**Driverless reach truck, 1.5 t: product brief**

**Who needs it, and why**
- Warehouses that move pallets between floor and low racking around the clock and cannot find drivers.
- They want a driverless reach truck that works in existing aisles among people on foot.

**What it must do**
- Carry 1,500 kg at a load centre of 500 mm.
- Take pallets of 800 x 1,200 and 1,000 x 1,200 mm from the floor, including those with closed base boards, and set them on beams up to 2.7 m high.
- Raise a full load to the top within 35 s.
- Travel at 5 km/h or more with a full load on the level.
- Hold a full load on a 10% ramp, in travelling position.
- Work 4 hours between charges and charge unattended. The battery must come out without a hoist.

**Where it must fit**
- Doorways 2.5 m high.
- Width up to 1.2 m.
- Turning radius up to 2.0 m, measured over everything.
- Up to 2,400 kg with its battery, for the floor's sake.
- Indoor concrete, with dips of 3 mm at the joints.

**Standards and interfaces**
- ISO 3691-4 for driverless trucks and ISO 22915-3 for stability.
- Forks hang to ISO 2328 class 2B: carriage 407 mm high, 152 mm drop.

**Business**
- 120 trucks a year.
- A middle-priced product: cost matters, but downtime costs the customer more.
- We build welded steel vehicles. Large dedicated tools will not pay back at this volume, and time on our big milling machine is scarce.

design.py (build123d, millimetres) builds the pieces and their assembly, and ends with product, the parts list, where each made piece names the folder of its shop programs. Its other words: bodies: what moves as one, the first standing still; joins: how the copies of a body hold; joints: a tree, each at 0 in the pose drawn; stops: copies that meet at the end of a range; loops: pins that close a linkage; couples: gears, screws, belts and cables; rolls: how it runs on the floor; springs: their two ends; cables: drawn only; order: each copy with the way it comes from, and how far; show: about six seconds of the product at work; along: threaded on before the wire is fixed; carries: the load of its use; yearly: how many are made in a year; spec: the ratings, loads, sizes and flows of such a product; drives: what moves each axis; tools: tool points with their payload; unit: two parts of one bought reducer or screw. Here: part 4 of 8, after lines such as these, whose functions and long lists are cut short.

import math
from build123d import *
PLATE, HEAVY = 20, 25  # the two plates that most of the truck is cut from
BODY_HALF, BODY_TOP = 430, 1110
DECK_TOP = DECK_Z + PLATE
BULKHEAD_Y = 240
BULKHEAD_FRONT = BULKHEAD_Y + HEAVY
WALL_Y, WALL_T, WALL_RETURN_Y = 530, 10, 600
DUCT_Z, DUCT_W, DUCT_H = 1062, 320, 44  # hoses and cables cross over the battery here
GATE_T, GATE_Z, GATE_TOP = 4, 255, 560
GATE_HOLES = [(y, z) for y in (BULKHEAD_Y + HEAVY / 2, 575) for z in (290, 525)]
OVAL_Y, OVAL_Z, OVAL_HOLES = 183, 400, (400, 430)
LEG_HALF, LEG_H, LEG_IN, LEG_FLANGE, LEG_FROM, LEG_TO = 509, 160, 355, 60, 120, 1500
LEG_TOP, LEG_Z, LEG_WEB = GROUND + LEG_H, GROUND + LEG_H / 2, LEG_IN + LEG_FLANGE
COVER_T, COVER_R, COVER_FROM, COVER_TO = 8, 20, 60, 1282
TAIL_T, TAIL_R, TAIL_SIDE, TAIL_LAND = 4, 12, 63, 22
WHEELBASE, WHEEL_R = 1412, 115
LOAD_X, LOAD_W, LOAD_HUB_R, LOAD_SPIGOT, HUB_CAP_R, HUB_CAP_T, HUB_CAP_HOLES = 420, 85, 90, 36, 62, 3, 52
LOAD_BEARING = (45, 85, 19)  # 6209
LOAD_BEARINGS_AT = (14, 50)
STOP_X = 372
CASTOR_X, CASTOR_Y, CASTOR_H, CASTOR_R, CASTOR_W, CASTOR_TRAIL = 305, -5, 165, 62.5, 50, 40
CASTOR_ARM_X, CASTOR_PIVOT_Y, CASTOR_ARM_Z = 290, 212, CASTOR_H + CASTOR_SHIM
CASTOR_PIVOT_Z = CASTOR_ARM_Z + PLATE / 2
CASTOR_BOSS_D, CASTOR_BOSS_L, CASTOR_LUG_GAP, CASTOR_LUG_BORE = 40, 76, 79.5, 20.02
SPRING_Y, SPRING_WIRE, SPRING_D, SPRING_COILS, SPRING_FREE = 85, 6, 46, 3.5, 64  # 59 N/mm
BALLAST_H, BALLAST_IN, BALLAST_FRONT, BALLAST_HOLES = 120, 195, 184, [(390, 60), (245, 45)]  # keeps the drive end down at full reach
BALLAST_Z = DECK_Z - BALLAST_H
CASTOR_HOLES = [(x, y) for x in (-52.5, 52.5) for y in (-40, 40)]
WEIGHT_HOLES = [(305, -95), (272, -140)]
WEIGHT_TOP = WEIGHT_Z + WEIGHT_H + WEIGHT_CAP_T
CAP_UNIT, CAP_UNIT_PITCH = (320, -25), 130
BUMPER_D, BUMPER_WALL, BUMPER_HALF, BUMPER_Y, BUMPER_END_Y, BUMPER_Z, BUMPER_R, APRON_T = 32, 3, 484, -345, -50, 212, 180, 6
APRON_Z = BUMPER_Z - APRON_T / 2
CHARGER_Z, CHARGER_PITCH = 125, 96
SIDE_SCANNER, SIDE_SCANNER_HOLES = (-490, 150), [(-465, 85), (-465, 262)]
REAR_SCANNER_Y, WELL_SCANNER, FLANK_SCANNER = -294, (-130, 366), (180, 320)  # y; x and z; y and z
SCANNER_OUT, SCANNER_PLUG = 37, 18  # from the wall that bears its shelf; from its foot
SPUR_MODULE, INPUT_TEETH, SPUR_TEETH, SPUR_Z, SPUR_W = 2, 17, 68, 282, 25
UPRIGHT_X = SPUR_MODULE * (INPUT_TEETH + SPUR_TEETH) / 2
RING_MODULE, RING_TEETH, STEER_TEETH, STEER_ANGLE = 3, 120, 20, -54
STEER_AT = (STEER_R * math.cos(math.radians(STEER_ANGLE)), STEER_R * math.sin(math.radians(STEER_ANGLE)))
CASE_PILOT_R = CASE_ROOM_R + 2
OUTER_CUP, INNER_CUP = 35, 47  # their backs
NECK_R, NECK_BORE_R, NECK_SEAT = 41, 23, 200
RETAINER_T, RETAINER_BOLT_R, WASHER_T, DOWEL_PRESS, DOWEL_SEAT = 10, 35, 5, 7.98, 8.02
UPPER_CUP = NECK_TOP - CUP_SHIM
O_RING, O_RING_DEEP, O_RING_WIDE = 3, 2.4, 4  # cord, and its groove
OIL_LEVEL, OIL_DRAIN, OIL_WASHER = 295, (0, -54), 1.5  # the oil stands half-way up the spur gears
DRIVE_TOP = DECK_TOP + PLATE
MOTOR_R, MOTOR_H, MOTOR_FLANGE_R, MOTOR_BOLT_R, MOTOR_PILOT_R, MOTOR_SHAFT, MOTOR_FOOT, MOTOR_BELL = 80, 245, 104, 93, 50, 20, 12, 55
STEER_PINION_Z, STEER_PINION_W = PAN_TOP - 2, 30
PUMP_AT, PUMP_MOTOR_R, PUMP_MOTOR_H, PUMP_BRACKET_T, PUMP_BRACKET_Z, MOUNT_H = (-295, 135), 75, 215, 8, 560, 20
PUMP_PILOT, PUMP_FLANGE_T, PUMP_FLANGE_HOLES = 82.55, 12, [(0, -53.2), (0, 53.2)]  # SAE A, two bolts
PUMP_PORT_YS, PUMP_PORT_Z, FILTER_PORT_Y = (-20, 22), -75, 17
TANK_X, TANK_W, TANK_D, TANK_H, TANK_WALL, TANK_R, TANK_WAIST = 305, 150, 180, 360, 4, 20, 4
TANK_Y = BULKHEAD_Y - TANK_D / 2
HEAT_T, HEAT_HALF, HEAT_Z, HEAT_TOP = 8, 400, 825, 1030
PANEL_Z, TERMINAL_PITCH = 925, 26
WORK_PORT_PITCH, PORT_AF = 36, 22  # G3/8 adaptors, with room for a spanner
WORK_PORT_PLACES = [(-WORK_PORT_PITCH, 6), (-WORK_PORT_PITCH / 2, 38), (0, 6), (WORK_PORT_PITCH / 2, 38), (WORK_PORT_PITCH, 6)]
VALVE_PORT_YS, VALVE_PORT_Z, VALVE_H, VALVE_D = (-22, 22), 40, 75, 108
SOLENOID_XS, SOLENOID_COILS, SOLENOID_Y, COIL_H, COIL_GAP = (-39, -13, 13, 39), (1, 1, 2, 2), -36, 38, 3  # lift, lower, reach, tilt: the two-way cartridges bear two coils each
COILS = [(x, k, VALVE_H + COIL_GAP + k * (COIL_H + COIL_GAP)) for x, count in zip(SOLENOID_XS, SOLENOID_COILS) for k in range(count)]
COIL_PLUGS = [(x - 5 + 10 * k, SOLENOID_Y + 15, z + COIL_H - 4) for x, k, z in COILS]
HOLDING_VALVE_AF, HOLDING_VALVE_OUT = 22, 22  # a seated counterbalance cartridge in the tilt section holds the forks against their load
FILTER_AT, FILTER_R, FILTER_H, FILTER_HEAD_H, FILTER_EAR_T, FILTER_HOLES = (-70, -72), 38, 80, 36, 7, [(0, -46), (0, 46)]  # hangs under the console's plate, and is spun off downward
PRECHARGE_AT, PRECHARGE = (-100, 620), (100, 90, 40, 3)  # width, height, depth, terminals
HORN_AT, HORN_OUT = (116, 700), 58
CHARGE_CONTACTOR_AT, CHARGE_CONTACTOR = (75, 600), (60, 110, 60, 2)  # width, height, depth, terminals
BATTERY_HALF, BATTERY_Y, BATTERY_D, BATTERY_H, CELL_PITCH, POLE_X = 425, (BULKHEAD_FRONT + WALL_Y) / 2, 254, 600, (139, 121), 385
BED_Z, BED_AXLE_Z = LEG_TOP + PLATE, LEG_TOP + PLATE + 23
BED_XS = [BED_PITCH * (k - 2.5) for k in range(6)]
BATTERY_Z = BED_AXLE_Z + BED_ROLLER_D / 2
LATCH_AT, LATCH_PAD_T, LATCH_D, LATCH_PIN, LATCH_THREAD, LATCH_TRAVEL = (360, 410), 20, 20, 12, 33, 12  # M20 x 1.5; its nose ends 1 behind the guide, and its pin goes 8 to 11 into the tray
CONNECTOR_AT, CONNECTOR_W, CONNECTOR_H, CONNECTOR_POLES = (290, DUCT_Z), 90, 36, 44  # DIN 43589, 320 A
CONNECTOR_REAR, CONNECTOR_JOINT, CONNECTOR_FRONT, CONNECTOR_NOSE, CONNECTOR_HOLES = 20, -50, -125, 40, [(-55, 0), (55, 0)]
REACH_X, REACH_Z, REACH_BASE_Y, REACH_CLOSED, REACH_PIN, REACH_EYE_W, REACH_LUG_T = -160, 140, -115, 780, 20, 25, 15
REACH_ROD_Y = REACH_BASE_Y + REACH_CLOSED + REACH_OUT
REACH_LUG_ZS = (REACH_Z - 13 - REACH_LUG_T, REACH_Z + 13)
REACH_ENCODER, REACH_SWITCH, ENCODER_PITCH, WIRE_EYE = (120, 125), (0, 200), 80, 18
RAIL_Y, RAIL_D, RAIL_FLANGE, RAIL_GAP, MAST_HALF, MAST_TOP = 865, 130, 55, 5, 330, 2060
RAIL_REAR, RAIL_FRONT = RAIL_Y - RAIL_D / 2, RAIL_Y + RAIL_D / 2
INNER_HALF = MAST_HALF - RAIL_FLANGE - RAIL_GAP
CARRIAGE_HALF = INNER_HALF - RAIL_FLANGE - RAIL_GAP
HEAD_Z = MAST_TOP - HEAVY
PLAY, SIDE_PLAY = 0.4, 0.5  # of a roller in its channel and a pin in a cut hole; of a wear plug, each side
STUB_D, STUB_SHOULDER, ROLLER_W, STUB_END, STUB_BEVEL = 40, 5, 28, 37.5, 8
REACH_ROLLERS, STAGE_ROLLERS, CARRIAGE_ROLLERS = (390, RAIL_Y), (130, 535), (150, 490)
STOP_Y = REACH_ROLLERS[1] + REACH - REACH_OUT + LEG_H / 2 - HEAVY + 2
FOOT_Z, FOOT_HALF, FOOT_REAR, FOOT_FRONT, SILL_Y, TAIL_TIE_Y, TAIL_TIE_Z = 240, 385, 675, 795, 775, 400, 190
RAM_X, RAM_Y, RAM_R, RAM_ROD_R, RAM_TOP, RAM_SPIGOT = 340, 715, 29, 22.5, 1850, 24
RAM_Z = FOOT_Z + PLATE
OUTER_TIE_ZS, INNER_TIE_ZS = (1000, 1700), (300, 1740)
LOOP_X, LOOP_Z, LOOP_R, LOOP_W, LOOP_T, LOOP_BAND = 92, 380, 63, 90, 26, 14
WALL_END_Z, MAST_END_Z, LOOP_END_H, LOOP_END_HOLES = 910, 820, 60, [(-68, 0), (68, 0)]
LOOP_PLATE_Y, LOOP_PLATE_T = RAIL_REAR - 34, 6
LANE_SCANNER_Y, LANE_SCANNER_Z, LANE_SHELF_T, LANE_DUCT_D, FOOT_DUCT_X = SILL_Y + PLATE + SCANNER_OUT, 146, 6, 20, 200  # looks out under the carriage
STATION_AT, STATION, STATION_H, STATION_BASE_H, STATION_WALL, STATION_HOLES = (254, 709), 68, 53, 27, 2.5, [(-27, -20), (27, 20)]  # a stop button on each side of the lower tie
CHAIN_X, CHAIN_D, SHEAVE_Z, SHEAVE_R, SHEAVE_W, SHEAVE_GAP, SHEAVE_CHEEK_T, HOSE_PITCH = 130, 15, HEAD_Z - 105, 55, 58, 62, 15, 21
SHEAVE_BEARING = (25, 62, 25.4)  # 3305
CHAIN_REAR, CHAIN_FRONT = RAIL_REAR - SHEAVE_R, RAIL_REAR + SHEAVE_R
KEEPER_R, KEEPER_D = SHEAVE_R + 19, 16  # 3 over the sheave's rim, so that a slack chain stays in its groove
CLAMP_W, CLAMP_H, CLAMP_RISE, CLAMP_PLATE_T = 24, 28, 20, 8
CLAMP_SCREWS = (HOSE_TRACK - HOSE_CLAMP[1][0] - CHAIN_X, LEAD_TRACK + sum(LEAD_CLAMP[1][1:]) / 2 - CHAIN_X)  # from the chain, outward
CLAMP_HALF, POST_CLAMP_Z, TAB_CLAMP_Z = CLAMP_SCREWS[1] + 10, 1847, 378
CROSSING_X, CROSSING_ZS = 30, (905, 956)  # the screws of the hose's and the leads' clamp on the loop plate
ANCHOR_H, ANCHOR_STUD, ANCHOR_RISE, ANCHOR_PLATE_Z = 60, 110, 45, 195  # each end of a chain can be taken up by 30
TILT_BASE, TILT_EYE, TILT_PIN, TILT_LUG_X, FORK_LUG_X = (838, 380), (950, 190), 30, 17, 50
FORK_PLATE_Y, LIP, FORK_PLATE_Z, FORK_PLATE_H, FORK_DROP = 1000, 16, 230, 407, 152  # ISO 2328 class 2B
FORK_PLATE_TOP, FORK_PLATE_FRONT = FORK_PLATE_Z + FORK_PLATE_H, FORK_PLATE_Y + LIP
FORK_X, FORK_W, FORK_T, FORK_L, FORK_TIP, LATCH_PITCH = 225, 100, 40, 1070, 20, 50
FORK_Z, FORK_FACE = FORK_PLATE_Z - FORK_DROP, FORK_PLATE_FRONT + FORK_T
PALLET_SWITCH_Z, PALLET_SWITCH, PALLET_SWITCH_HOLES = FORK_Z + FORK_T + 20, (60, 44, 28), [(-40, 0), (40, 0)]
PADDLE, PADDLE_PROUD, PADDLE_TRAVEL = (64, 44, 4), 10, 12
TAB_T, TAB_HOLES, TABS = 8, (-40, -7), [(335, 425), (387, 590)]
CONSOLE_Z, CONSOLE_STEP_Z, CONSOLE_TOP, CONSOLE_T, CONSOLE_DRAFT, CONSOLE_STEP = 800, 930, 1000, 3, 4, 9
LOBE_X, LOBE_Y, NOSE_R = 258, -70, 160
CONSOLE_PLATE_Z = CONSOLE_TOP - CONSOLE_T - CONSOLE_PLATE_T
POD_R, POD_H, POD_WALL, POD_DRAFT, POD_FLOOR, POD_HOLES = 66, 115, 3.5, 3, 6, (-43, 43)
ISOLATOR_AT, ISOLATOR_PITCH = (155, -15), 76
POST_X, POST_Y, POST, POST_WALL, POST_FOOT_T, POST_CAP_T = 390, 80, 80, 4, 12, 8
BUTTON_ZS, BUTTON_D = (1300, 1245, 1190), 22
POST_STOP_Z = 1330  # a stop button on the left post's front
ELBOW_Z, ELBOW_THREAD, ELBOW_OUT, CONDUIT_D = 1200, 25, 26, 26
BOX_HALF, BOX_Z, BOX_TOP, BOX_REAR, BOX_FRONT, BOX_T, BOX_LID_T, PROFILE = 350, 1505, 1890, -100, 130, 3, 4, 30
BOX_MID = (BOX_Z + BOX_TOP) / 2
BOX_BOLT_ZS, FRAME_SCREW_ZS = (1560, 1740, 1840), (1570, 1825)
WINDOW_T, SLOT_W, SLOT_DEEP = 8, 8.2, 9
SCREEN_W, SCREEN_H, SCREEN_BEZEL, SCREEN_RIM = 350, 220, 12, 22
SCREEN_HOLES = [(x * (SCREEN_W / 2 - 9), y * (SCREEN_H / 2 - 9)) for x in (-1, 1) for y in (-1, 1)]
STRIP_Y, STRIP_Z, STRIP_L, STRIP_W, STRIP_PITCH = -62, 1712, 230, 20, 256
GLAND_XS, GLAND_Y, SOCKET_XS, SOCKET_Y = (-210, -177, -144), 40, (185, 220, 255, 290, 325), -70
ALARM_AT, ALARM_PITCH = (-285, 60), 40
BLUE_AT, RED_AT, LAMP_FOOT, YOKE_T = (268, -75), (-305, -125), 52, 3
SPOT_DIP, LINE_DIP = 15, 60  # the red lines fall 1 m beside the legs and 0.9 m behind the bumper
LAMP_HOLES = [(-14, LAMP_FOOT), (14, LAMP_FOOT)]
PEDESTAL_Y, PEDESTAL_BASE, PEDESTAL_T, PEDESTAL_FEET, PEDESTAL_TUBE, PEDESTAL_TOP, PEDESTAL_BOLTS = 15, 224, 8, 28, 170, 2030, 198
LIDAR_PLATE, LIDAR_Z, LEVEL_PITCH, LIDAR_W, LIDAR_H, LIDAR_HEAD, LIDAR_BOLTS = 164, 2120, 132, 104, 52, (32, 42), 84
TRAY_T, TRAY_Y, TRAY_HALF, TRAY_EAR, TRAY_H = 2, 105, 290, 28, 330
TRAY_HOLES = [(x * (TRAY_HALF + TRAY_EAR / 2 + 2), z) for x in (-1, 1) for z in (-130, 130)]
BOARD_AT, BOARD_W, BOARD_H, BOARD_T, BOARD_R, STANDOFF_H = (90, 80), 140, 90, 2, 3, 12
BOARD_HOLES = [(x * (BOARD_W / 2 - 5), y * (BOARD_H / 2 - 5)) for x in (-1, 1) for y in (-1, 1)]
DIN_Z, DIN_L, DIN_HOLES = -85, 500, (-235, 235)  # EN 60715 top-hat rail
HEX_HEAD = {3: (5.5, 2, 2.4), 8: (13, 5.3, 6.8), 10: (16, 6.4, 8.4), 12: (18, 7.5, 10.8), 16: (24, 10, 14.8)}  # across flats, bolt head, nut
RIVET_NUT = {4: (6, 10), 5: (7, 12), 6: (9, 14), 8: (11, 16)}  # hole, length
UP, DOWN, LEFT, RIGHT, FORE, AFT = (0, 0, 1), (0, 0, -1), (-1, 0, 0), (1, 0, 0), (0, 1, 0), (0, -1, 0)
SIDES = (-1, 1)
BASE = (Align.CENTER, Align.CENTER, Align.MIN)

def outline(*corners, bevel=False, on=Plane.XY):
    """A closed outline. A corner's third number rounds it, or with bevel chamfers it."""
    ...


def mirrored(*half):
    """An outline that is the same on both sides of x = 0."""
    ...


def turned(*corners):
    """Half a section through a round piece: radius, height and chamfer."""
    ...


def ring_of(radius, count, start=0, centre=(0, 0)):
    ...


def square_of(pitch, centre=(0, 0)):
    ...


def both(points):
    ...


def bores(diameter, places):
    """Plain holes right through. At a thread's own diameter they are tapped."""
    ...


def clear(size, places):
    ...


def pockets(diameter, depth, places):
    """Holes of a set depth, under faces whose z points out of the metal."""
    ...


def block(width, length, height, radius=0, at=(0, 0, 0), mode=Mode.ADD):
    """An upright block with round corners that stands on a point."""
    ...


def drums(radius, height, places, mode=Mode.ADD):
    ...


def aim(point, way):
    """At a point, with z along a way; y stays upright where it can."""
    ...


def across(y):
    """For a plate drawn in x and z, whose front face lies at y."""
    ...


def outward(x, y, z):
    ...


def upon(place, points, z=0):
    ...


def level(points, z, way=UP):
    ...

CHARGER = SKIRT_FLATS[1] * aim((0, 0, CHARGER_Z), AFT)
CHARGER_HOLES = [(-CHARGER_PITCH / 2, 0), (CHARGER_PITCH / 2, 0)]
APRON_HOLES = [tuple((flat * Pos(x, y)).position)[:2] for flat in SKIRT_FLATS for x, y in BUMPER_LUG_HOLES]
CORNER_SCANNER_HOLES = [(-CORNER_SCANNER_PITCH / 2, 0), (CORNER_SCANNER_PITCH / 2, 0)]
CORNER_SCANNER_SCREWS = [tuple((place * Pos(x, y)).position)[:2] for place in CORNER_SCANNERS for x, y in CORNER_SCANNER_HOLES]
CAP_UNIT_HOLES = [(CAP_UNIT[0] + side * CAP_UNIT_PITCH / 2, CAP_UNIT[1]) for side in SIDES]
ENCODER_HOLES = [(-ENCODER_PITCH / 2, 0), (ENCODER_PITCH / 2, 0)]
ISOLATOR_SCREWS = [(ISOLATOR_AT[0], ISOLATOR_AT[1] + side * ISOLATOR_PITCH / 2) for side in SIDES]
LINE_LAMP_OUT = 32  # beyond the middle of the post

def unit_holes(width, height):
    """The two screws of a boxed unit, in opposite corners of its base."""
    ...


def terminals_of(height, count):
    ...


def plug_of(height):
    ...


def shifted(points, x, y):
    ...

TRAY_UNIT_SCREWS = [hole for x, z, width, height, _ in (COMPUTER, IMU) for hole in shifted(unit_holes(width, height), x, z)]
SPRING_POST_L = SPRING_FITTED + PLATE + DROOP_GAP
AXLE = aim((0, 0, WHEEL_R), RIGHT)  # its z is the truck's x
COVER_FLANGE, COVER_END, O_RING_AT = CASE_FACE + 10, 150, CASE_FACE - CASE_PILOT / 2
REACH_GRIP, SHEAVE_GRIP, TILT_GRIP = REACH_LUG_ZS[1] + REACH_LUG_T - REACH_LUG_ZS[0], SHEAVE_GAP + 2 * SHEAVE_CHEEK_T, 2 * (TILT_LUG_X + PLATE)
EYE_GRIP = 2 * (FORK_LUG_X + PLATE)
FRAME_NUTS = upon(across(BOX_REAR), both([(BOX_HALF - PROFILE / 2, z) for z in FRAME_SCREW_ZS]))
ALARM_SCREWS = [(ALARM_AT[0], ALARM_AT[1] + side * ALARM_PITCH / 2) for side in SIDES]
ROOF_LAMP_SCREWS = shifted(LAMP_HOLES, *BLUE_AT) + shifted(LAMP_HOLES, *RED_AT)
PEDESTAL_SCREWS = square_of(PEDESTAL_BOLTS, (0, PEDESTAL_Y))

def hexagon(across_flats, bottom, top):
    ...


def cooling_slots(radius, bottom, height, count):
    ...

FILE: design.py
def make_pump_bell():
    with BuildPart() as bell:
        revolve(turned((0, PUMP_MOTOR_H - 37), (PUMP_MOTOR_R - 10, PUMP_MOTOR_H - 37), (PUMP_MOTOR_R - 10, PUMP_MOTOR_H - 45), (PUMP_MOTOR_R + 4, PUMP_MOTOR_H - 45),
                       (PUMP_MOTOR_R + 4, PUMP_MOTOR_H, 5), (0, PUMP_MOTOR_H)), Axis.Z)
        drums(7, 10, [(k * TERMINAL_PITCH + 5, 21, PUMP_MOTOR_H) for k in range(3)])
        cooling_slots(PUMP_MOTOR_R + 4, PUMP_MOTOR_H - 36, 26, 22)
    return bell.part


def make_gear_pump():
    with BuildPart() as pump:
        drums(PUMP_PILOT / 2 - 0.03, 30, [(0, 0, -24)])
        block(28, 132, PUMP_FLANGE_T, 13, at=(0, 0, -PUMP_FLANGE_T))
        clear(10, PUMP_FLANGE_HOLES)
        block(84, 84, 86, 16, at=(0, 0, -110))
        drums(14, 26, [aim((30, y, PUMP_PORT_Z), RIGHT) for y in PUMP_PORT_YS])
    return pump.part


def make_rubber_mount():
    with BuildPart() as mount:
        drums(15, MOUNT_H, [(0, 0, 0)])
        drums(4, 12, [(0, 0, -12)])
        pockets(8, 12, [(0, 0, MOUNT_H)])
    return mount.part


def make_valve_block():
    side_ports = [aim((11 - CAP_UNIT_PITCH / 2, y, VALVE_PORT_Z), LEFT) for y in VALVE_PORT_YS]  # from the pump, and to the tank
    with BuildPart() as valve:
        block(CAP_UNIT_PITCH + 24, VALVE_D, 8, 6)
        block(CAP_UNIT_PITCH - 22, VALVE_D, VALVE_H, 4)
        for x, count in zip(SOLENOID_XS, SOLENOID_COILS):
            drums(6, count * (COIL_H + COIL_GAP) + 10, [(x, SOLENOID_Y, VALVE_H)])
        drums(12, COIL_H, [(x, SOLENOID_Y, z) for x, _, z in COILS])
        for x, y, z in COIL_PLUGS:
            block(8, 12, 12, 1, at=(x, y, z - 12))
        with BuildSketch(*level(WORK_PORT_PLACES, VALVE_H), *side_ports):
            RegularPolygon(PORT_AF / 2, 6, major_radius=False)
        extrude(amount=10)
        drums(PORT_AF / 2 - 2, 16, level(WORK_PORT_PLACES, VALVE_H) + side_ports)
        with BuildSketch(aim((SOLENOID_XS[-1], VALVE_D / 2, VALVE_PORT_Z), FORE)):
            RegularPolygon(HOLDING_VALVE_AF / 2, 6, major_radius=False)
        extrude(amount=HOLDING_VALVE_OUT)
        clear(8, shifted(CAP_UNIT_HOLES, -CAP_UNIT[0], -CAP_UNIT[1]))
    return valve.part


def make_tank_fitting(bore, diameter, height, below, ports=(), pipes=()):
    """A fitting for the suction and return lines, or a filler cap: the bead of its rubber sleeve snaps under the tank's top."""
    with BuildPart() as fitting:
        revolve(turned((0, -below), (bore / 2, -below, 2), (bore / 2, -TANK_WALL - 4), (bore / 2 + 0.6, -TANK_WALL), (bore / 2, -TANK_WALL), (bore / 2, 0),
                       (diameter / 2, 0), (diameter / 2, height, 5), (0, height)), Axis.Z)
        for y, pipe, length in pipes:
            drums(pipe / 2, length - below, [(0, y, -length)])
        for y in ports:
            drums(12, 50, [aim((0, y, height / 2), LEFT)])
    return fitting.part


FILTER_MOUTHS, PORT_THREAD = [aim((50, side * FILTER_PORT_Y, -FILTER_HEAD_H / 2 - 2), RIGHT) for side in SIDES], (16.66, 12, 1.337)  # G3/8: outside, depth, pitch


def make_filter_head():
    with BuildPart() as head:  # its top lies on z = 0
        block(24, 2 * FILTER_HOLES[1][1] + 16, FILTER_EAR_T, 8, at=(0, 0, -FILTER_EAR_T))
        drums(FILTER_R - 2, FILTER_HEAD_H, [(0, 0, -FILTER_HEAD_H)])
        drums(12, 50, [mouth * Pos(0, 0, -50) for mouth in FILTER_MOUTHS])
        pockets(*PORT_THREAD[:2], FILTER_MOUTHS)
        drums(9.5, 14, [(0, 0, -FILTER_HEAD_H - 14)])  # 3/4-16 UNF
        clear(6, FILTER_HOLES)
    return head.part


def make_return_filter():
    with BuildPart() as can:
        revolve(outline((0, -FILTER_H), (FILTER_R, -FILTER_H, 10), (FILTER_R, 0, 2), (9.5, 0), (9.5, -18), (0, -18), on=Plane.XZ), Axis.Z)
    return can.part


GAUGE_PORT = aim((0, 12, 26), FORE)


def make_lift_tee():
    with BuildPart() as tee:
        block(24, 24, 44, 3)
        drums(8, 45, [(0, 0, -45)])
        drums(9, 44, [aim((-22, 0, 26), RIGHT)])
        drums(9, 54, [(0, 0, 0)])
        pockets(10, 10, [GAUGE_PORT])  # M10 x 1
    return tee.part


# ================================================================ bought units: mast
def make_chain_anchor():
    with BuildPart() as anchor:
        block(26, 26, ANCHOR_H, 4)
        drums(8, ANCHOR_STUD, [(0, 0, -ANCHOR_STUD)])
        drums(4, 30, [aim((-15, 0, ANCHOR_H - 12), RIGHT)])
    return anchor.part


FORK_SENSOR_AT, FORK_SENSOR_Z = FORK_FACE + FORK_L - 32, FORK_Z + FORK_T - 13  # it looks ahead out of the nose
# Its lead runs in a groove along the blade's neutral line, and slants across to the pocket
FORK_DUCT = [(3.5 - FORK_W / 2, FORK_PLATE_FRONT, FORK_Z + FORK_T / 2), (3.5 - FORK_W / 2, FORK_SENSOR_AT - 170, FORK_SENSOR_Z + 5), (0, FORK_SENSOR_AT - 30, FORK_SENSOR_Z + 5)]


def make_fork():
    back, top, tip, heel = FORK_PLATE_FRONT, FORK_PLATE_TOP, FORK_FACE + FORK_L, FORK_Z + FORK_T
    lip, low = FORK_PLATE_Y - 1, FORK_PLATE_Z
    with BuildPart() as fork:
        extrude(outline((back, FORK_Z, 45), (tip - 520, FORK_Z, 1000), (tip, heel - FORK_TIP, 3), (tip, heel, 6), (FORK_FACE, heel, 25), (FORK_FACE, top + 24, 18), (back, top + 24), on=Plane.YZ), amount=FORK_W / 2, both=True)
        extrude(outline((back, top + 24), (lip - 20, top + 24, 8), (lip - 20, top - 13), (lip, top - 13), (lip, top), (back, top), on=Plane.YZ), amount=FORK_W / 2 - 10, both=True)
        extrude(outline((back, low - 24), (lip - 20, low - 24, 8), (lip - 20, low + 13), (lip, low + 13), (lip, low - 1), (back, low - 1), on=Plane.YZ), amount=FORK_W / 2 - 10, both=True)
        extrude(mirrored((FORK_W, 0), (FORK_W / 2 + 1, tip - 90), (FORK_W / 2 - 16, tip + 1, 25)), amount=top + 30, mode=Mode.INTERSECT)
        pockets(14, 24, [(0, FORK_PLATE_Y + LIP / 2, top + 24)])
        block(24, 84, 13, 4, at=(0, FORK_SENSOR_AT, FORK_SENSOR_Z), mode=Mode.SUBTRACT)
        pockets(4, 6, [(0, FORK_SENSOR_AT - 20, FORK_SENSOR_Z)])
        start, turn, end = (Vector(point) for point in FORK_DUCT)
        with Locations(aim(start - Vector(1, 0, 0), turn - start)):
            Box(9, 7, (turn - start).length + 5, align=BASE, mode=Mode.SUBTRACT)
        drums(3.2, (end - turn).length, [aim(turn, end - turn)], Mode.SUBTRACT)
    return fork.part


def make_fork_latch():
    with BuildPart() as latch:
        revolve(turned((0, -34), (7, -34, 1), (7, 0), (11, 0), (11, 14, 3), (0, 14)), Axis.Z)
    return latch.part


def make_fork_sensor():
    with BuildPart() as sensor:
        block(22, 56, 5, 4)
        block(22, 38, 12, 4, at=(0, 9, 0))
        drums(3, 1, [aim((side * 3.5, 28, 6), FORE) for side in SIDES])  # lenses
        clear(4, [(0, -20)])
    return sensor.part


def make_wire_encoder():
    with BuildPart() as encoder:
        block(ENCODER_PITCH + 16, 60, 4, 5)
        block(60, 60, 70, 8)
        drums(7, 82, [(0, 0, 0)])
        clear(6, ENCODER_HOLES)
    return encoder.part


def make_line_clamp(bore, places):
    """Slit from the screw's end through its bores, which the screw draws shut on the lines."""
    length = places[-1] + bore / 2 + 3
    with BuildPart() as clamp:
        block(length + 8, CLAMP_W, CLAMP_H, 2, at=(length / 2 - 4, 0, 0))
        block(places[-1] + 8, CLAMP_W, 1, at=(places[-1] / 2 - 4, 0, CLAMP_RISE - 0.5), mode=Mode.SUBTRACT)
        bores(bore, [aim((x, 0, CLAMP_RISE), FORE) for x in places])
        clear(6, [(0, 0)])
    return clamp.part


def make_pallet_switch():
    width, height, depth = PALLET_SWITCH
    with BuildPart() as switch:
        block(2 * PALLET_SWITCH_HOLES[1][0] + 16, height, 4, 5)
        block(width, height, depth, 4)
        block(24.1, 16.1, depth - 4, 3, at=(0, 0, 4), mode=Mode.SUBTRACT)
        block(30.1, 22.1, PADDLE_TRAVEL + 3, 3, at=(0, 0, 4), mode=Mode.SUBTRACT)
        clear(5, PALLET_SWITCH_HOLES)
    return switch.part


def make_pallet_paddle():
    foot, face = 4 + PADDLE_TRAVEL, FORK_T + PADDLE_PROUD
    with BuildPart() as paddle:
        block(30, 22, 3, 3, at=(0, 0, foot))
        block(24, 16, face - foot, 3, at=(0, 0, foot))
        block(*PADDLE, 6, at=(0, 0, face - PADDLE[2]))
    return paddle.part


def make_loop_end():
    with BuildPart() as end:  # hoses and leads are tied to a comb in its mouth
        block(2 * LOOP_END_HOLES[1][0] + 16, LOOP_END_H, 3, 4)
        block(LOOP_W + 2 * LOOP_BAND, LOOP_END_H, LOOP_T)
        block(LOOP_W, LOOP_END_H, LOOP_T - 6, at=(0, 0, 3), mode=Mode.SUBTRACT)
        clear(6, LOOP_END_HOLES)
    return end.part


# ================================================================ bought units: electrics
def make_battery():
    with BuildPart() as battery:
        block(2 * BATTERY_HALF, BATTERY_D, BATTERY_H, 6)
        block(2 * BATTERY_HALF - 10, BATTERY_D - 10, 60, at=(0, 0, BATTERY_H - 60), mode=Mode.SUBTRACT)
        with Locations((0, 0, BATTERY_H - 60)):
            with GridLocations(*CELL_PITCH, 6, 2):  # twelve cells with their caps and links
                Box(135, 117, 14, align=BASE)
                Cylinder(16, 34, align=BASE)
            with GridLocations(*CELL_PITCH, 5, 2):
                Box(80, 22, 26, align=BASE)
            with Locations((-POLE_X, 0)):
                Box(22, CELL_PITCH[1] + 22, 26, align=BASE)
            with Locations((POLE_X, -CELL_PITCH[1] / 2), (POLE_X, CELL_PITCH[1] / 2)):
                Cylinder(11, 26, align=BASE)  # poles
        bores(30, [aim((0, 0, BATTERY_H - 24), RIGHT)])  # lifting eyes
        pockets(LATCH_PIN + 2, LATCH_TRAVEL + 2, [aim((LATCH_AT[0], BATTERY_D / 2, LATCH_AT[1] - BATTERY_Z), FORE)])  # for the latch
    return battery.part


def make_battery_plug():
    with BuildPart() as plug:  # the truck's half
        block(2 * CONNECTOR_HOLES[1][0] + 20, CONNECTOR_H + 8, 4, 6)
        block(CONNECTOR_W, CONNECTOR_H, CONNECTOR_REAR - CONNECTOR_JOINT, 5, at=(0, 0, CONNECTOR_JOINT))
        block(CONNECTOR_W - 8, CONNECTOR_H - 8, CONNECTOR_NOSE, 3, at=(0, 0, CONNECTOR_JOINT), mode=Mode.SUBTRACT)
        clear(6, CONNECTOR_HOLES)
    return plug.part


def make_battery_socket():
    with BuildPart() as socket:  # the battery's half, which is pulled off by its ring
        block(CONNECTOR_W, CONNECTOR_H, CONNECTOR_JOINT - CONNECTOR_FRONT, 5, at=(0, 0, CONNECTOR_FRONT))
        block(CONNECTOR_W - 8, CONNECTOR_H - 8, CONNECTOR_NOSE, 3, at=(0, 0, CONNECTOR_JOINT))  # its sprung contacts hold it in the plug
        block(12, CONNECTOR_H, 40, 3, at=(0, 0, CONNECTOR_FRONT - 40))
        bores(25, [aim((0, 0, CONNECTOR_FRONT - 21), RIGHT)])
    return socket.part


def make_unit(width, height, depth, terminals=0, size=6, base=4.5):
    """A boxed unit on a base plate, with a plug on its lid and power terminals under it."""
    with BuildPart() as unit:
        block(width, height, base, 4)
        block(width, height - 40, depth - 10, 4)
        block(0.5 * width, 0.2 * (height - 40), depth, 1, at=(*plug_of(height), 0))
        if terminals:
            drums(7, depth, terminals_of(height, terminals))
        clear(size, unit_holes(width, height))
    return unit.part


def make_converter():
    with BuildPart() as converter:
        block(CAP_UNIT_PITCH + 24, 76, 8, 6)
        block(CAP_UNIT_PITCH - 22, 76, 125, 6)
        with Locations((0, -38, 15)):
            with GridLocations(14, 0, 7, 1):
                Box(6, 16, 110, align=BASE, mode=Mode.SUBTRACT)  # fins
        clear(8, shifted(CAP_UNIT_HOLES, -CAP_UNIT[0], -CAP_UNIT[1]))
    return converter.part


def make_horn():
    with BuildPart() as horn:
        block(24, 85, 3, 10, at=(0, 30, 0))
        with Locations((0, HORN_OUT)):
            Cylinder(18, 22, align=BASE)
        with Locations((0, HORN_OUT, 22)):
            Cone(42, 36, 14, align=BASE)
        clear(8, [(0, 0)])
    return horn.part


def make_isolator():
    with BuildPart() as isolator:
        block(50, ISOLATOR_PITCH + 18, POD_FLOOR, 10)
        block(50, 54, 70, 8)
        block(18, 54, 100, 7)
        clear(6, shifted(ISOLATOR_SCREWS, -ISOLATOR_AT[0], -ISOLATOR_AT[1]))
    return isolator.part


def make_threaded(size, length, across_flats, height, bore=0):
    """A gland, socket or proximity switch: its thread points down from z = 0."""
    with BuildPart() as part:
        drums(size / 2, length, [(0, 0, -length)])
        hexagon(across_flats, 0, 5)
        revolve(turned((0, 5), (size / 2, 5), (size / 2, height, 2), (0, height)), Axis.Z)
        if bore:
            bores(bore, [(0, 0)])
    return part.part


def make_grommet(hole, wall):
    bore, lip = hole / 2 - 2, hole / 2 + (2 if hole > 20 else 1.2)
    with BuildPart() as grommet:
        revolve(turned((bore, -2), (lip, -2, 1), (lip, 0), (hole / 2, 0), (hole / 2, wall), (lip, wall), (lip, wall + 2, 1), (bore, wall + 2)), Axis.Z)
    return grommet.part


def make_rivet_nut(size):
    hole, length = RIVET_NUT[size]
    with BuildPart() as nut:  # its flush head and the bulge behind the sheet are left off
        revolve(turned((size / 2 + 0.25, 0), (hole / 2, 0), (hole / 2, -length, 0.3), (size / 2, -length), (size / 2, 1.2 * size - length), (size / 2 + 0.25, 1.2 * size - length)), Axis.Z)
    return nut.part


def make_o_ring():
    with BuildPart() as ring:
        Torus(CASE_PILOT_R - O_RING_DEEP / 2, O_RING / 2)
    return ring.part


def make_grease_nipple():
    with BuildPart() as nipple:  # DIN 71412 A
        revolve(turned((0, -7), (3, -7, 0.5), (3, 0), (2.4, 0), (2.4, 6), (3.25, 7.5), (2, 10), (0, 10)), Axis.Z)
        hexagon(7, 0, 3)
    return nipple.part


def make_wire_eye():
    with BuildPart() as eye:
        revolve(turned((0, -10), (3, -10, 0.5), (3, 0), (6, 0), (6, 4), (0, 4)), Axis.Z)
        with Locations((0, 0, WIRE_EYE - 7)):
            Torus(7, 2, rotation=(90, 0, 0))
    return eye.part


def make_edge_guard(wall):
    with BuildPart() as guard:
        block(DUCT_W - 44, wall + 4, 10, at=(0, 0, -8))
        block(DUCT_W, wall - 0.4, 8, at=(0, 0, -8), mode=Mode.SUBTRACT)
    return guard.part


def make_bumper_plug():
    bore = BUMPER_D / 2 - BUMPER_WALL
    ribs = [corner for z in (-12, -8, -4) for corner in ((bore - 2, z - 1), (bore + 0.3, z), (bore - 2, z))]
    with BuildPart() as plug:
        revolve(turned((0, -14), (bore - 2, -14), *ribs, (bore - 2, 0), (BUMPER_D / 2, 0), (BUMPER_D / 2, 2, 1), (0, 2)), Axis.Z)
    return plug.part


def make_conduit_elbow():
    with BuildPart() as elbow:
        drums(ELBOW_THREAD / 2, 9, [(0, 0, -9)])
        hexagon(32, 0, 6)
        drums(15, ELBOW_OUT, [(0, 0, 0)])
        with Locations((0, 0, ELBOW_OUT)):
            Sphere(16)
        drums(17, 40, [aim((0, -8, ELBOW_OUT), AFT)])
    return elbow.part


def make_button(head, rise, deep):
    with BuildPart() as button:
        revolve(outline((0, -deep), (BUTTON_D / 2 - 2, -deep), (BUTTON_D / 2 - 2, -14), (BUTTON_D / 2, -14), (BUTTON_D / 2, 0), (14.5, 0), (14.5, 0.3 * rise), (9, 0.3 * rise),
                        (9, 0.5 * rise), (head / 2, 0.5 * rise), (head / 2, rise, 0.4 * rise), (0, rise), on=Plane.XZ), Axis.Z)
    return button.part


def make_station_base():
    with BuildPart() as base:
        block(STATION, STATION, STATION_BASE_H, 5)
        block(STATION - 2 * STATION_WALL, STATION - 2 * STATION_WALL, STATION_BASE_H, 3.5, at=(0, 0, STATION_WALL), mode=Mode.SUBTRACT)
        clear(4, STATION_HOLES)
        drums(9, 12, outward(STATION / 2 - STATION_WALL, 0, STATION_BASE_H / 2))  # glands
    return base.part


def make_station_lid():
    with BuildPart() as lid:
        block(STATION, STATION, STATION_H - STATION_BASE_H, 5, at=(0, 0, STATION_BASE_H))
        fillet(lid.edges().group_by(Axis.Z)[-1], 2)
        block(STATION - 2 * STATION_WALL, STATION - 2 * STATION_WALL, STATION_H - STATION_BASE_H - STATION_WALL, 3.5, at=(0, 0, STATION_BASE_H), mode=Mode.SUBTRACT)
        bores(BUTTON_D, [(0, 0)])
        pockets(6, 1.5, level(square_of(STATION - 13), STATION_H))  # its captive screws
    return lid.part


def make_scanner():
    with BuildPart() as scanner:
        block(62, 62, 36, 8)
        revolve(turned((0, 36), (22, 36), (28, 62), (30, 62), (30, 70, 3), (0, 70)), Axis.Z)
        pockets(5, 10, level(CORNER_SCANNER_HOLES, 0, DOWN))
    return scanner.part


def make_side_scanner():
    holes = shifted(SIDE_SCANNER_HOLES, -SIDE_SCANNER[0], -SIDE_SCANNER[1])
    with BuildPart() as scanner:
        revolve(outline((0, 0), (52, 0, 8), (54, 50), (49, 56), (54, 84), (52, 122, 28), (0, 122), on=Plane.XZ), Axis.Z)
        with Locations((-4, 68, 50)):
            Box(84, 62, 100)  # its plug box
        fillet(scanner.edges().filter_by(GeomType.LINE).group_by(Axis.Y)[-1], 18)
        drums(20, 4, [aim((-46, 68, 55), LEFT)])  # the cap of its service plug
        pockets(26, 2, [aim((-50, 68, 55), LEFT)])
        with PolarLocations(54, 2, 228, 44):
            with Locations((0, 0, 12)):
                Box(6, 5, 34, align=BASE, mode=Mode.SUBTRACT)  # vents
        block(22, holes[1][1] - holes[0][1] + 20, 4, 6, at=(holes[0][0], (holes[0][1] + holes[1][1]) / 2, 0))
        clear(6, holes)
    return scanner.part


def make_charging_block():
    with BuildPart() as charger:
        block(CHARGER_PITCH + 24, 76, 12, 8)
        block(CHARGER_PITCH - 20, 76, 26, 4)
        for side in SIDES:
            block(26, 64, 4, 4, at=(side * 19, 0, 22), mode=Mode.SUBTRACT)
        clear(8, CHARGER_HOLES)
    return charger.part


def make_charging_pad():
    with BuildPart() as pad:
        block(26, 64, 8, 4)
    return pad.part


def lamp_face(diameter, height, dip):
    return Pos(0, 0, height) * Rot(90 + dip, 0, 0) * Pos(0, 0, 0.22 * diameter)


def lamp_bowl(diameter):
    radius, deep = diameter / 2, 0.42 * diameter
    with BuildPart() as bowl:
        revolve(outline((0, -deep), (radius, -deep, 0.7 * deep), (radius, 3), (radius - 4, 3), (radius - 4, 0), (0, 0), on=Plane.XZ), Axis.Z)
    return bowl.part


def make_lamp(diameter, height):
    """A round spot lamp that looks toward -y and down, on its own foot."""
    with BuildPart() as lamp:
        add(lamp_face(diameter, height, SPOT_DIP) * lamp_bowl(diameter))
        block(44, LAMP_FOOT - 10, 4, 5, at=(0, LAMP_FOOT / 2 + 14, 0))
        block(16, 20, height + 12, 4, at=(0, 0.14 * diameter + 14, 0))
        with Locations((0, 0.14 * diameter + 4, height + 4)):
            Box(16, 24, 16)
        clear(6, LAMP_HOLES)
    return lamp.part


def make_line_lamp(diameter, height):
    """A line lamp in its yoke, tilted toward the floor and locked there by the two pivot bolts."""
    inside = diameter / 2 + 1
    arm = outline((LAMP_FOOT - 10, 0), (LAMP_FOOT + 10, 0), (LAMP_FOOT + 10, 8), (0, height + 16, 8), (-16, height, 8), on=Plane.YZ)
    with BuildPart() as lamp:
        add(lamp_face(diameter, height, LINE_DIP) * lamp_bowl(diameter))
        block(2 * inside, 20, 4, at=(0, LAMP_FOOT, 0))
        for x in (-inside - YOKE_T, inside):
            extrude(Pos(x, 0) * arm, amount=YOKE_T, dir=RIGHT)
        drums(6, 10, outward(inside - 10, 0, height))
        with BuildSketch(*outward(inside + YOKE_T, 0, height)):
            RegularPolygon(5, 6, major_radius=False)
        extrude(amount=4)
        clear(6, LAMP_HOLES)
    return lamp.part


def make_lens(diameter, emitters):
    with BuildPart() as lens:
        Cylinder(diameter / 2 - 4, 2, align=BASE)
        with Locations((0, 0, 2)):
            with GridLocations(0.27 * diameter, 0, emitters, 1):
                Cone(0.125 * diameter, 0.08 * diameter, 0.05 * diameter, align=BASE)
    return lens.part


def make_light_strip():
    with BuildPart() as strip:
        block(STRIP_W + 8, STRIP_PITCH + 16, 3, 8)
        block(STRIP_W, STRIP_L, 22, 4, at=(0, 0, -8))
        clear(4, [(0, side * STRIP_PITCH / 2) for side in SIDES])
    return strip.part


def make_aerial():
    with BuildPart() as aerial:
        revolve(outline((0, -12), (8, -12), (8, 0), (17, 0), (17, 22), (13, 30), (13, 185, 5), (0, 185), on=Plane.XZ), Axis.Z)
    return aerial.part


def make_voice_alarm():
    with BuildPart() as alarm:
        revolve(outline((0, 0), (30, 0), (30, 14), (14, 20), (14, 44), (58, 52, 6), (58, 82, 6), (36, 112, 30), (0, 112), on=Plane.XZ), Axis.Z)
        pockets(5, 12, level(shifted(ALARM_SCREWS, -ALARM_AT[0], -ALARM_AT[1]), 0, DOWN))
    return alarm.part


def make_screen_case():
    with BuildPart() as case:
        block(SCREEN_W, SCREEN_H, SCREEN_BEZEL, 8)
        block(SCREEN_W - 2 * SCREEN_RIM, SCREEN_H - 2 * SCREEN_RIM, 45, 6, at=(0, 0, -45))
        block(SCREEN_W - 30, SCREEN_H - 36, 2, 10, at=(0, 0, SCREEN_BEZEL - 2), mode=Mode.SUBTRACT)
        pockets(4, 8, level(SCREEN_HOLES, 0, DOWN))
    return case.part


def make_screen_face():
    with BuildPart() as face:
        block(SCREEN_W - 30, SCREEN_H - 36, 2, 10)
        block(205, 140, 1, 2, at=(0, 0, 1), mode=Mode.SUBTRACT)
        with Locations((-135, 0, 2), (135, 0, 2)):
            with GridLocations(0, 31, 1, 4):
                Cylinder(9, 2, align=BASE)  # keys
    return face.part


def make_lidar():
    radius, height = LIDAR_HEAD
    with BuildPart() as lidar:
        block(LIDAR_W, LIDAR_W, LIDAR_H, 14)
        chamfer(lidar.edges().group_by(Axis.Z)[-1], 10)
        drums(LIDAR_W / 2 - 5, 80, [(0, 0, -80)])
        revolve(turned((0, LIDAR_H), (radius - 3, LIDAR_H), (radius - 3, LIDAR_H + height - 12), (radius, LIDAR_H + height - 12), (radius, LIDAR_H + height, 2), (0, LIDAR_H + height)), Axis.Z)
        pockets(5, 10, level(square_of(LIDAR_BOLTS), 0, DOWN))
    return lidar.part


def make_standoff():
    with BuildPart() as standoff:
        hexagon(5.5, 0, STANDOFF_H)
        drums(1.5, 6, [(0, 0, -6)])
        pockets(3, 7, [(0, 0, STANDOFF_H)])
    return standoff.part


def make_din_rail():
    with BuildPart() as rail:
        extrude(outline((-17.5, 6.5), (-13.5, 6.5), (-13.5, 0), (13.5, 0), (13.5, 6.5), (17.5, 6.5), (17.5, 7.5), (12.5, 7.5), (12.5, 1), (-12.5, 1), (-12.5, 7.5), (-17.5, 7.5), on=Plane.YZ), amount=DIN_L / 2, both=True)
        clear(4, [(x, 0) for x in DIN_HOLES])
    return rail.part


def make_din_unit(width, height, depth, ways):
    with BuildPart() as unit:
        block(width, height, depth, 2, at=(0, 0, 3))
        block(width, 35, 1, at=(0, 0, 6.5), mode=Mode.SUBTRACT)
        block(width, 33.8, 3.5, at=(0, 0, 3), mode=Mode.SUBTRACT)
        block(width, 5, 16, at=(0, -21.5, 3), mode=Mode.SUBTRACT)  # leaves a sprung catch
        with Locations((0, 0, depth - 5)):
            with GridLocations((width - 14) / max(ways - 1, 1), height - 20, ways, 2):
                Box(6, 10, 8, align=BASE, mode=Mode.SUBTRACT)  # sockets
    return unit.part


# ================================================================ where things stand
def lengthwise(side, x, y, z):
    """For a section that runs toward the forks and opens toward the middle."""
    return Location(Plane((side * x, y, z), x_dir=(0, 0, -side), z_dir=FORE))


def rails(x, z):
    return [Pos(side * x, RAIL_Y, z) * Rot(0, 0, side * 90) for side in SIDES]


def along(places, z):
    return [place * Pos(0, 0, z) for place in places]


def copies(piece, places):
    return [place * piece for place in places]


OVER = Rot(180, 0, 0)
LOAD_WHEELS = outward(LOAD_X, WHEELBASE, WHEEL_R)
LOAD_BEARINGS = [place * Pos(0, 0, z) for place in LOAD_WHEELS for z in LOAD_BEARINGS_AT]
AXLE_END = LOAD_BEARINGS_AT[1] + LOAD_BEARING[2]
CASTORS = level(both([(CASTOR_X, CASTOR_Y)]), 0)
CASTOR_WHEELS = [place * aim((-CASTOR_W / 2, CASTOR_TRAIL, CASTOR_R), RIGHT) for place in CASTORS]
CASTOR_PIVOTS = outward(CASTOR_ARM_X, CASTOR_PIVOT_Y, CASTOR_PIVOT_Z)
CASTOR_BUSHES = [place * turn * Pos(0, 0, CASTOR_BOSS_L / 2) for place in CASTOR_PIVOTS for turn in (OVER, Location())]
SPRING_SEATS = level(both([(CASTOR_ARM_X, SPRING_Y)]), BALLAST_Z, DOWN)
BED_ROLLERS = [aim((x, (BULKHEAD_FRONT + WALL_Y) / 2, BED_AXLE_Z), FORE) for x in BED_XS]
LATCH = aim((LATCH_AT[0], WALL_Y + WALL_T + LATCH_PAD_T, LATCH_AT[1]), FORE)
LEG_TAILS = [Pos(side * (BODY_HALF + TAIL_SIDE / 2), COVER_FROM - TAIL_SIDE / 2) * Rot(0, 0, -side * 45) * lengthwise(side, TAIL_LAND, 0, LEG_Z) for side in SIDES]
UPRIGHT = Pos(UPRIGHT_X, 0) * Rot(0, 0, 180 / SPUR_TEETH)
SMALL_TAPERS = [Pos(UPRIGHT_X, 0, NECK_SEAT), Pos(UPRIGHT_X, 0, UPPER_CUP) * OVER]
BIG_TAPERS = [AXLE * Pos(0, 0, OUTER_CUP) * OVER, AXLE * Pos(0, 0, INNER_CUP)]
STEER_SHAFT = Pos(*STEER_AT) * Rot(0, 0, 180 / STEER_TEETH)
MOTOR, BRAKE = Pos(0, 0, DRIVE_TOP), Pos(0, 0, DRIVE_TOP + MOTOR_H)
PUMP = Pos(*PUMP_AT, PUMP_BRACKET_Z + MOUNT_H)
TANK = Pos(TANK_X, TANK_Y, DECK_TOP)
FILTER = Pos(*FILTER_AT, CONSOLE_PLATE_Z)

PRECHARGER = across(BULKHEAD_Y) * Pos(*PRECHARGE_AT)
BULKHEAD_BACK = across(BULKHEAD_Y)
HEAT_FACE = across(BULKHEAD_Y - HEAT_T)
CONNECTOR = BULKHEAD_BACK * Pos(*CONNECTOR_AT)
LOOP_ENDS = [aim((LOOP_X, WALL_Y + WALL_T, WALL_END_Z), FORE), aim((LOOP_X, LOOP_PLATE_Y, MAST_END_Z), AFT)]
SCANNER_SHELVES = [Pos(0, LANE_SCANNER_Y, LANE_SCANNER_Z), Pos(WELL_SCANNER[0], WALL_Y + WALL_T + SCANNER_OUT, WELL_SCANNER[1]), Pos(BODY_HALF + SCANNER_OUT, *FLANK_SCANNER) * Rot(0, 0, -90)]
LANE_SCANNER, IN_THE_WELL, ON_THE_FLANK, UNDER_THE_APRON = (place * OVER for place in (*SCANNER_SHELVES, Pos(0, REAR_SCANNER_Y, APRON_Z)))
LANE_DUCTS = [aim((0, SILL_Y, LANE_SCANNER_Z - SCANNER_PLUG), FORE), Pos(FOOT_DUCT_X, CHAIN_REAR, FOOT_Z)]
RAM_CAPS = [place for z in OUTER_TIE_ZS for place in level(both([(RAM_X, RAM_Y)]), z)]
WIRE_ENCODERS = [aim((REACH_ENCODER[0], BULKHEAD_FRONT, REACH_ENCODER[1]), FORE), Pos(0, RAM_Y, RAM_Z)]
REACH_CYLINDER = Location(Plane((REACH_X, REACH_BASE_Y, REACH_Z), x_dir=UP, z_dir=FORE))
REACH_PINS = level([(REACH_X, REACH_BASE_Y), (REACH_X, REACH_ROD_Y)], REACH_LUG_ZS[1] + REACH_LUG_T, DOWN)
TILT_WAY = (0, TILT_EYE[0] - TILT_BASE[0], TILT_EYE[1] - TILT_BASE[1])
TILT_CYLINDER = Location(Plane((0, *TILT_BASE), x_dir=RIGHT, z_dir=TILT_WAY))
BASE_PIN, EYE_PIN = aim((-TILT_GRIP / 2, *TILT_BASE), RIGHT), aim((-EYE_GRIP / 2, *TILT_EYE), RIGHT)
REACH_STUBS = [place for y in REACH_ROLLERS for place in outward(MAST_HALF + PLATE, y, LEG_Z)]
MAST_STUBS = [place for x, heights in ((INNER_HALF, STAGE_ROLLERS), (CARRIAGE_HALF, CARRIAGE_ROLLERS)) for z in heights for place in outward(x, RAIL_Y, z)]
STUBS = REACH_STUBS + MAST_STUBS
REACH_ROLLER, MAST_ROLLER = (STUB_D, LEG_H - 2 * HEAVY - PLAY, ROLLER_W), (STUB_D, RAIL_D - 2 * PLATE - PLAY, ROLLER_W)
SHEAVES = outward(CHAIN_X, RAIL_REAR, SHEAVE_Z)
SHEAVE_CHEEKS = [aim((side * CHAIN_X + x, RAIL_REAR, SHEAVE_Z), RIGHT) for side in SIDES for x in (-SHEAVE_GRIP / 2, SHEAVE_GAP / 2)]
SHEAVE_SPACERS = [place * turn * Pos(0, 0, SHEAVE_BEARING[2] / 2) for place in SHEAVES for turn in (OVER, Location())]
KEEPERS = outward(CHAIN_X, RAIL_REAR, SHEAVE_Z + KEEPER_R)
CLAMP_POSTS = [aim((side * CHAIN_X, CHAIN_REAR - CLAMP_RISE - CLAMP_PLATE_T / 2, POST_CLAMP_Z), (0, -side, 0)) * Pos(0, 0, -CLAMP_PLATE_T / 2) for side in SIDES]
CLAMP_TABS = [aim((side * CHAIN_X, CHAIN_FRONT + CLAMP_RISE + CLAMP_PLATE_T / 2, TAB_CLAMP_Z), (0, -side, 0)) * Pos(0, 0, -CLAMP_PLATE_T / 2) for side in SIDES]
HOSE_CLAMPS, LEAD_CLAMPS = ([Location(Plane((side * (CHAIN_X + x), y - way * CLAMP_RISE, z), x_dir=(side * reach, 0, 0), z_dir=(0, way, 0)))
                             for y, z, way in ((CHAIN_REAR, POST_CLAMP_Z, 1), (CHAIN_FRONT, TAB_CLAMP_Z, -1)) for side in SIDES]
                            + [Location(Plane((CROSSING_X, LOOP_PLATE_Y, crossing), x_dir=(0, 0, reach), z_dir=AFT))] for x, crossing, reach in zip(CLAMP_SCREWS, CROSSING_ZS, (1, -1)))
ANCHOR_SEATS = level(both([(CHAIN_X, CHAIN_REAR)]), OUTER_TIE_ZS[1] + HEAVY) + level(both([(CHAIN_X, CHAIN_FRONT)]), ANCHOR_PLATE_Z + PLATE)
ANCHORS = along(ANCHOR_SEATS, ANCHOR_RISE)
ANCHOR_NUTS = [place * Pos(0, 0, -plate - k * HEX_HEAD[16][2]) * OVER for place, plate in zip(ANCHOR_SEATS, (HEAVY, HEAVY, PLATE, PLATE)) for k in range(2)]
SHAFT_WASHERS = [Pos(UPRIGHT_X, 0, SPUR_Z + SPUR_W), Pos(*STEER_AT, STEER_PINION_Z) * OVER,
                 *along(REACH_PINS, REACH_GRIP), *along(SHEAVES, SHEAVE_GRIP / 2), BASE_PIN * Pos(0, 0, TILT_GRIP), EYE_PIN * Pos(0, 0, EYE_GRIP)]
LIFT_TEE = aim((-CHAIN_X, CHAIN_REAR, OUTER_TIE_ZS[0]), DOWN)
FORKS = level(both([(FORK_X, 0)]), 0)
FORK_SENSORS = level(both([(FORK_X, FORK_SENSOR_AT)]), FORK_SENSOR_Z)
FORK_PLATE_BACK = across(FORK_PLATE_Y)
HEEL = aim((0, FORK_PLATE_FRONT, PALLET_SWITCH_Z), FORE)
TAB_FACE = across(FORK_PLATE_FRONT + TAB_T)
POSTS = both([(POST_X, POST_Y)])
FRAME_Y = BOX_REAR - PROFILE / 2
SCREEN = aim((0, FRAME_Y - WINDOW_T / 2, BOX_MID), AFT)
STRIPS = outward(BOX_HALF, STRIP_Y, STRIP_Z)
TRAY = Pos(0, 0, BOX_MID)
TRAY_FACE = TRAY * across(TRAY_Y)
DIN_UNITS = {"Safety controller": (-100, 164, 110, 100, 14), "Radio": (9, 45, 110, 95, 2), "Terminal strip": (120, 160, 60, 42, 16)}  # x, width, height, depth, ways
LINE_LAMPS = [Pos(side * (POST_X + LINE_LAMP_OUT), POST_Y, BOX_TOP) * Rot(0, 0, side * 90) for side in SIDES]
LEVEL_STUDS = square_of(LEVEL_PITCH, (0, PEDESTAL_Y))
GLANDS = level([(x, GLAND_Y) for x in GLAND_XS], BOX_Z, DOWN)
PODS = level(both([(LOBE_X, LOBE_Y)]), CONSOLE_TOP)
STOP_SEATS = [PODS[1] * Pos(0, 0, POD_H), aim((-POST_X, POST_Y + POST / 2, POST_STOP_Z), FORE)]
STATIONS = level(both([STATION_AT]), OUTER_TIE_ZS[0] + HEAVY)
CHARGE_SWITCH = BULKHEAD_BACK * Pos(*CHARGE_CONTACTOR_AT)
OIL_PLUG = AXLE * Pos(*OIL_DRAIN, COVER_FLANGE)
WIRE_EYES = [aim((REACH_ENCODER[0], SILL_Y, REACH_ENCODER[1]), AFT), aim((0, RAM_Y, HEAD_Z), DOWN)]
STANDOFFS = upon(TRAY_FACE, shifted(BOARD_HOLES, *BOARD_AT))
POST_NUTS = [place * OVER for z in BOX_BOLT_ZS for place in outward(BOX_HALF, POST_Y, z)]
STRIP_NUTS = [place * Pos(0, side * STRIP_PITCH / 2) for place in STRIPS for side in SIDES]
EAR_NUTS = [place * OVER for place in upon(TRAY * across(BOX_FRONT - BOX_T), TRAY_HOLES)]
UNIT_NUTS, RAIL_NUTS = upon(TRAY_FACE, TRAY_UNIT_SCREWS), upon(TRAY_FACE, [(x, DIN_Z) for x in DIN_HOLES])
LAMP_NUTS, PEDESTAL_NUTS = level(ROOF_LAMP_SCREWS, BOX_TOP), level(PEDESTAL_SCREWS, BOX_TOP)
RIVET_NUTS = {"Post rivet nut": (8, POST_NUTS), "Door rivet nut": (6, FRAME_NUTS), "Roof rivet nut": (6, LAMP_NUTS + PEDESTAL_NUTS), "Ear rivet nut": (5, EAR_NUTS),
              "Strip rivet nut": (4, STRIP_NUTS), "Tray rivet nut": (4, UNIT_NUTS + RAIL_NUTS)}

# The screws of wheels, drive unit and mast are set with threadlocker, which is not drawn
FASTENERS = {  # standard, thread, length, and where the heads bear
    "Axle bolt": ("ISO4017", 12, 25, along(LOAD_WHEELS, AXLE_END + WASHER_T)),
    "Hub cap screw": ("ISO7380", 5, 12, [screw for place in LOAD_WHEELS for screw in upon(place, ring_of(HUB_CAP_HOLES, 3, 90), LOAD_W + HUB_CAP_T)]),
    "Castor bolt": ("ISO4762", 10, 25, level(both(shifted(CASTOR_HOLES, CASTOR_X, CASTOR_Y)), CASTOR_H - 6, DOWN)),
    "Stop bolt": ("ISO4017", 12, 45, level(both([(STOP_X, STOP_Y + HEAVY / 2)]), LEG_TOP)),
    "Spring post bolt": ("ISO4017", 12, 100, along(SPRING_SEATS, SPRING_POST_L + WASHER_T)),
    "Ballast bolt": ("ISO4762", 16, 140, level(both(BALLAST_HOLES), BALLAST_Z, DOWN)),
    "Weight bolt": ("ISO4762", 16, 180, level(both(WEIGHT_HOLES), BALLAST_Z, DOWN)),
    "Weight cap bolt": ("ISO4017", 16, 45, level(both(WEIGHT_HOLES[1:]), WEIGHT_TOP)),
    "Pillar stud": ("ROD", 16, 70, level(both(WEIGHT_HOLES[:1]), WEIGHT_TOP + 24)),
    "Bumper bolt": ("ISO4017", 10, 20, level(APRON_HOLES, APRON_Z + APRON_T)),
    "Scanner screw": ("ISO4762", 5, 14, level(CORNER_SCANNER_SCREWS, APRON_Z, DOWN)),
    "Side scanner screw": ("ISO7380", 6, 12, level(SIDE_SCANNER_HOLES, LEG_TOP + 4)),
    "Charger screw": ("ISO4762", 8, 25, upon(CHARGER, CHARGER_HOLES, 12)),
    "Gate screw": ("ISO7380", 8, 16, [place for y, z in GATE_HOLES for place in outward(BODY_HALF + GATE_T, y, z)]),
    "Oval plate screw": ("ISO7380", 8, 16, [place for z in OVAL_HOLES for place in outward(BODY_HALF + GATE_T, OVAL_Y, z)]),
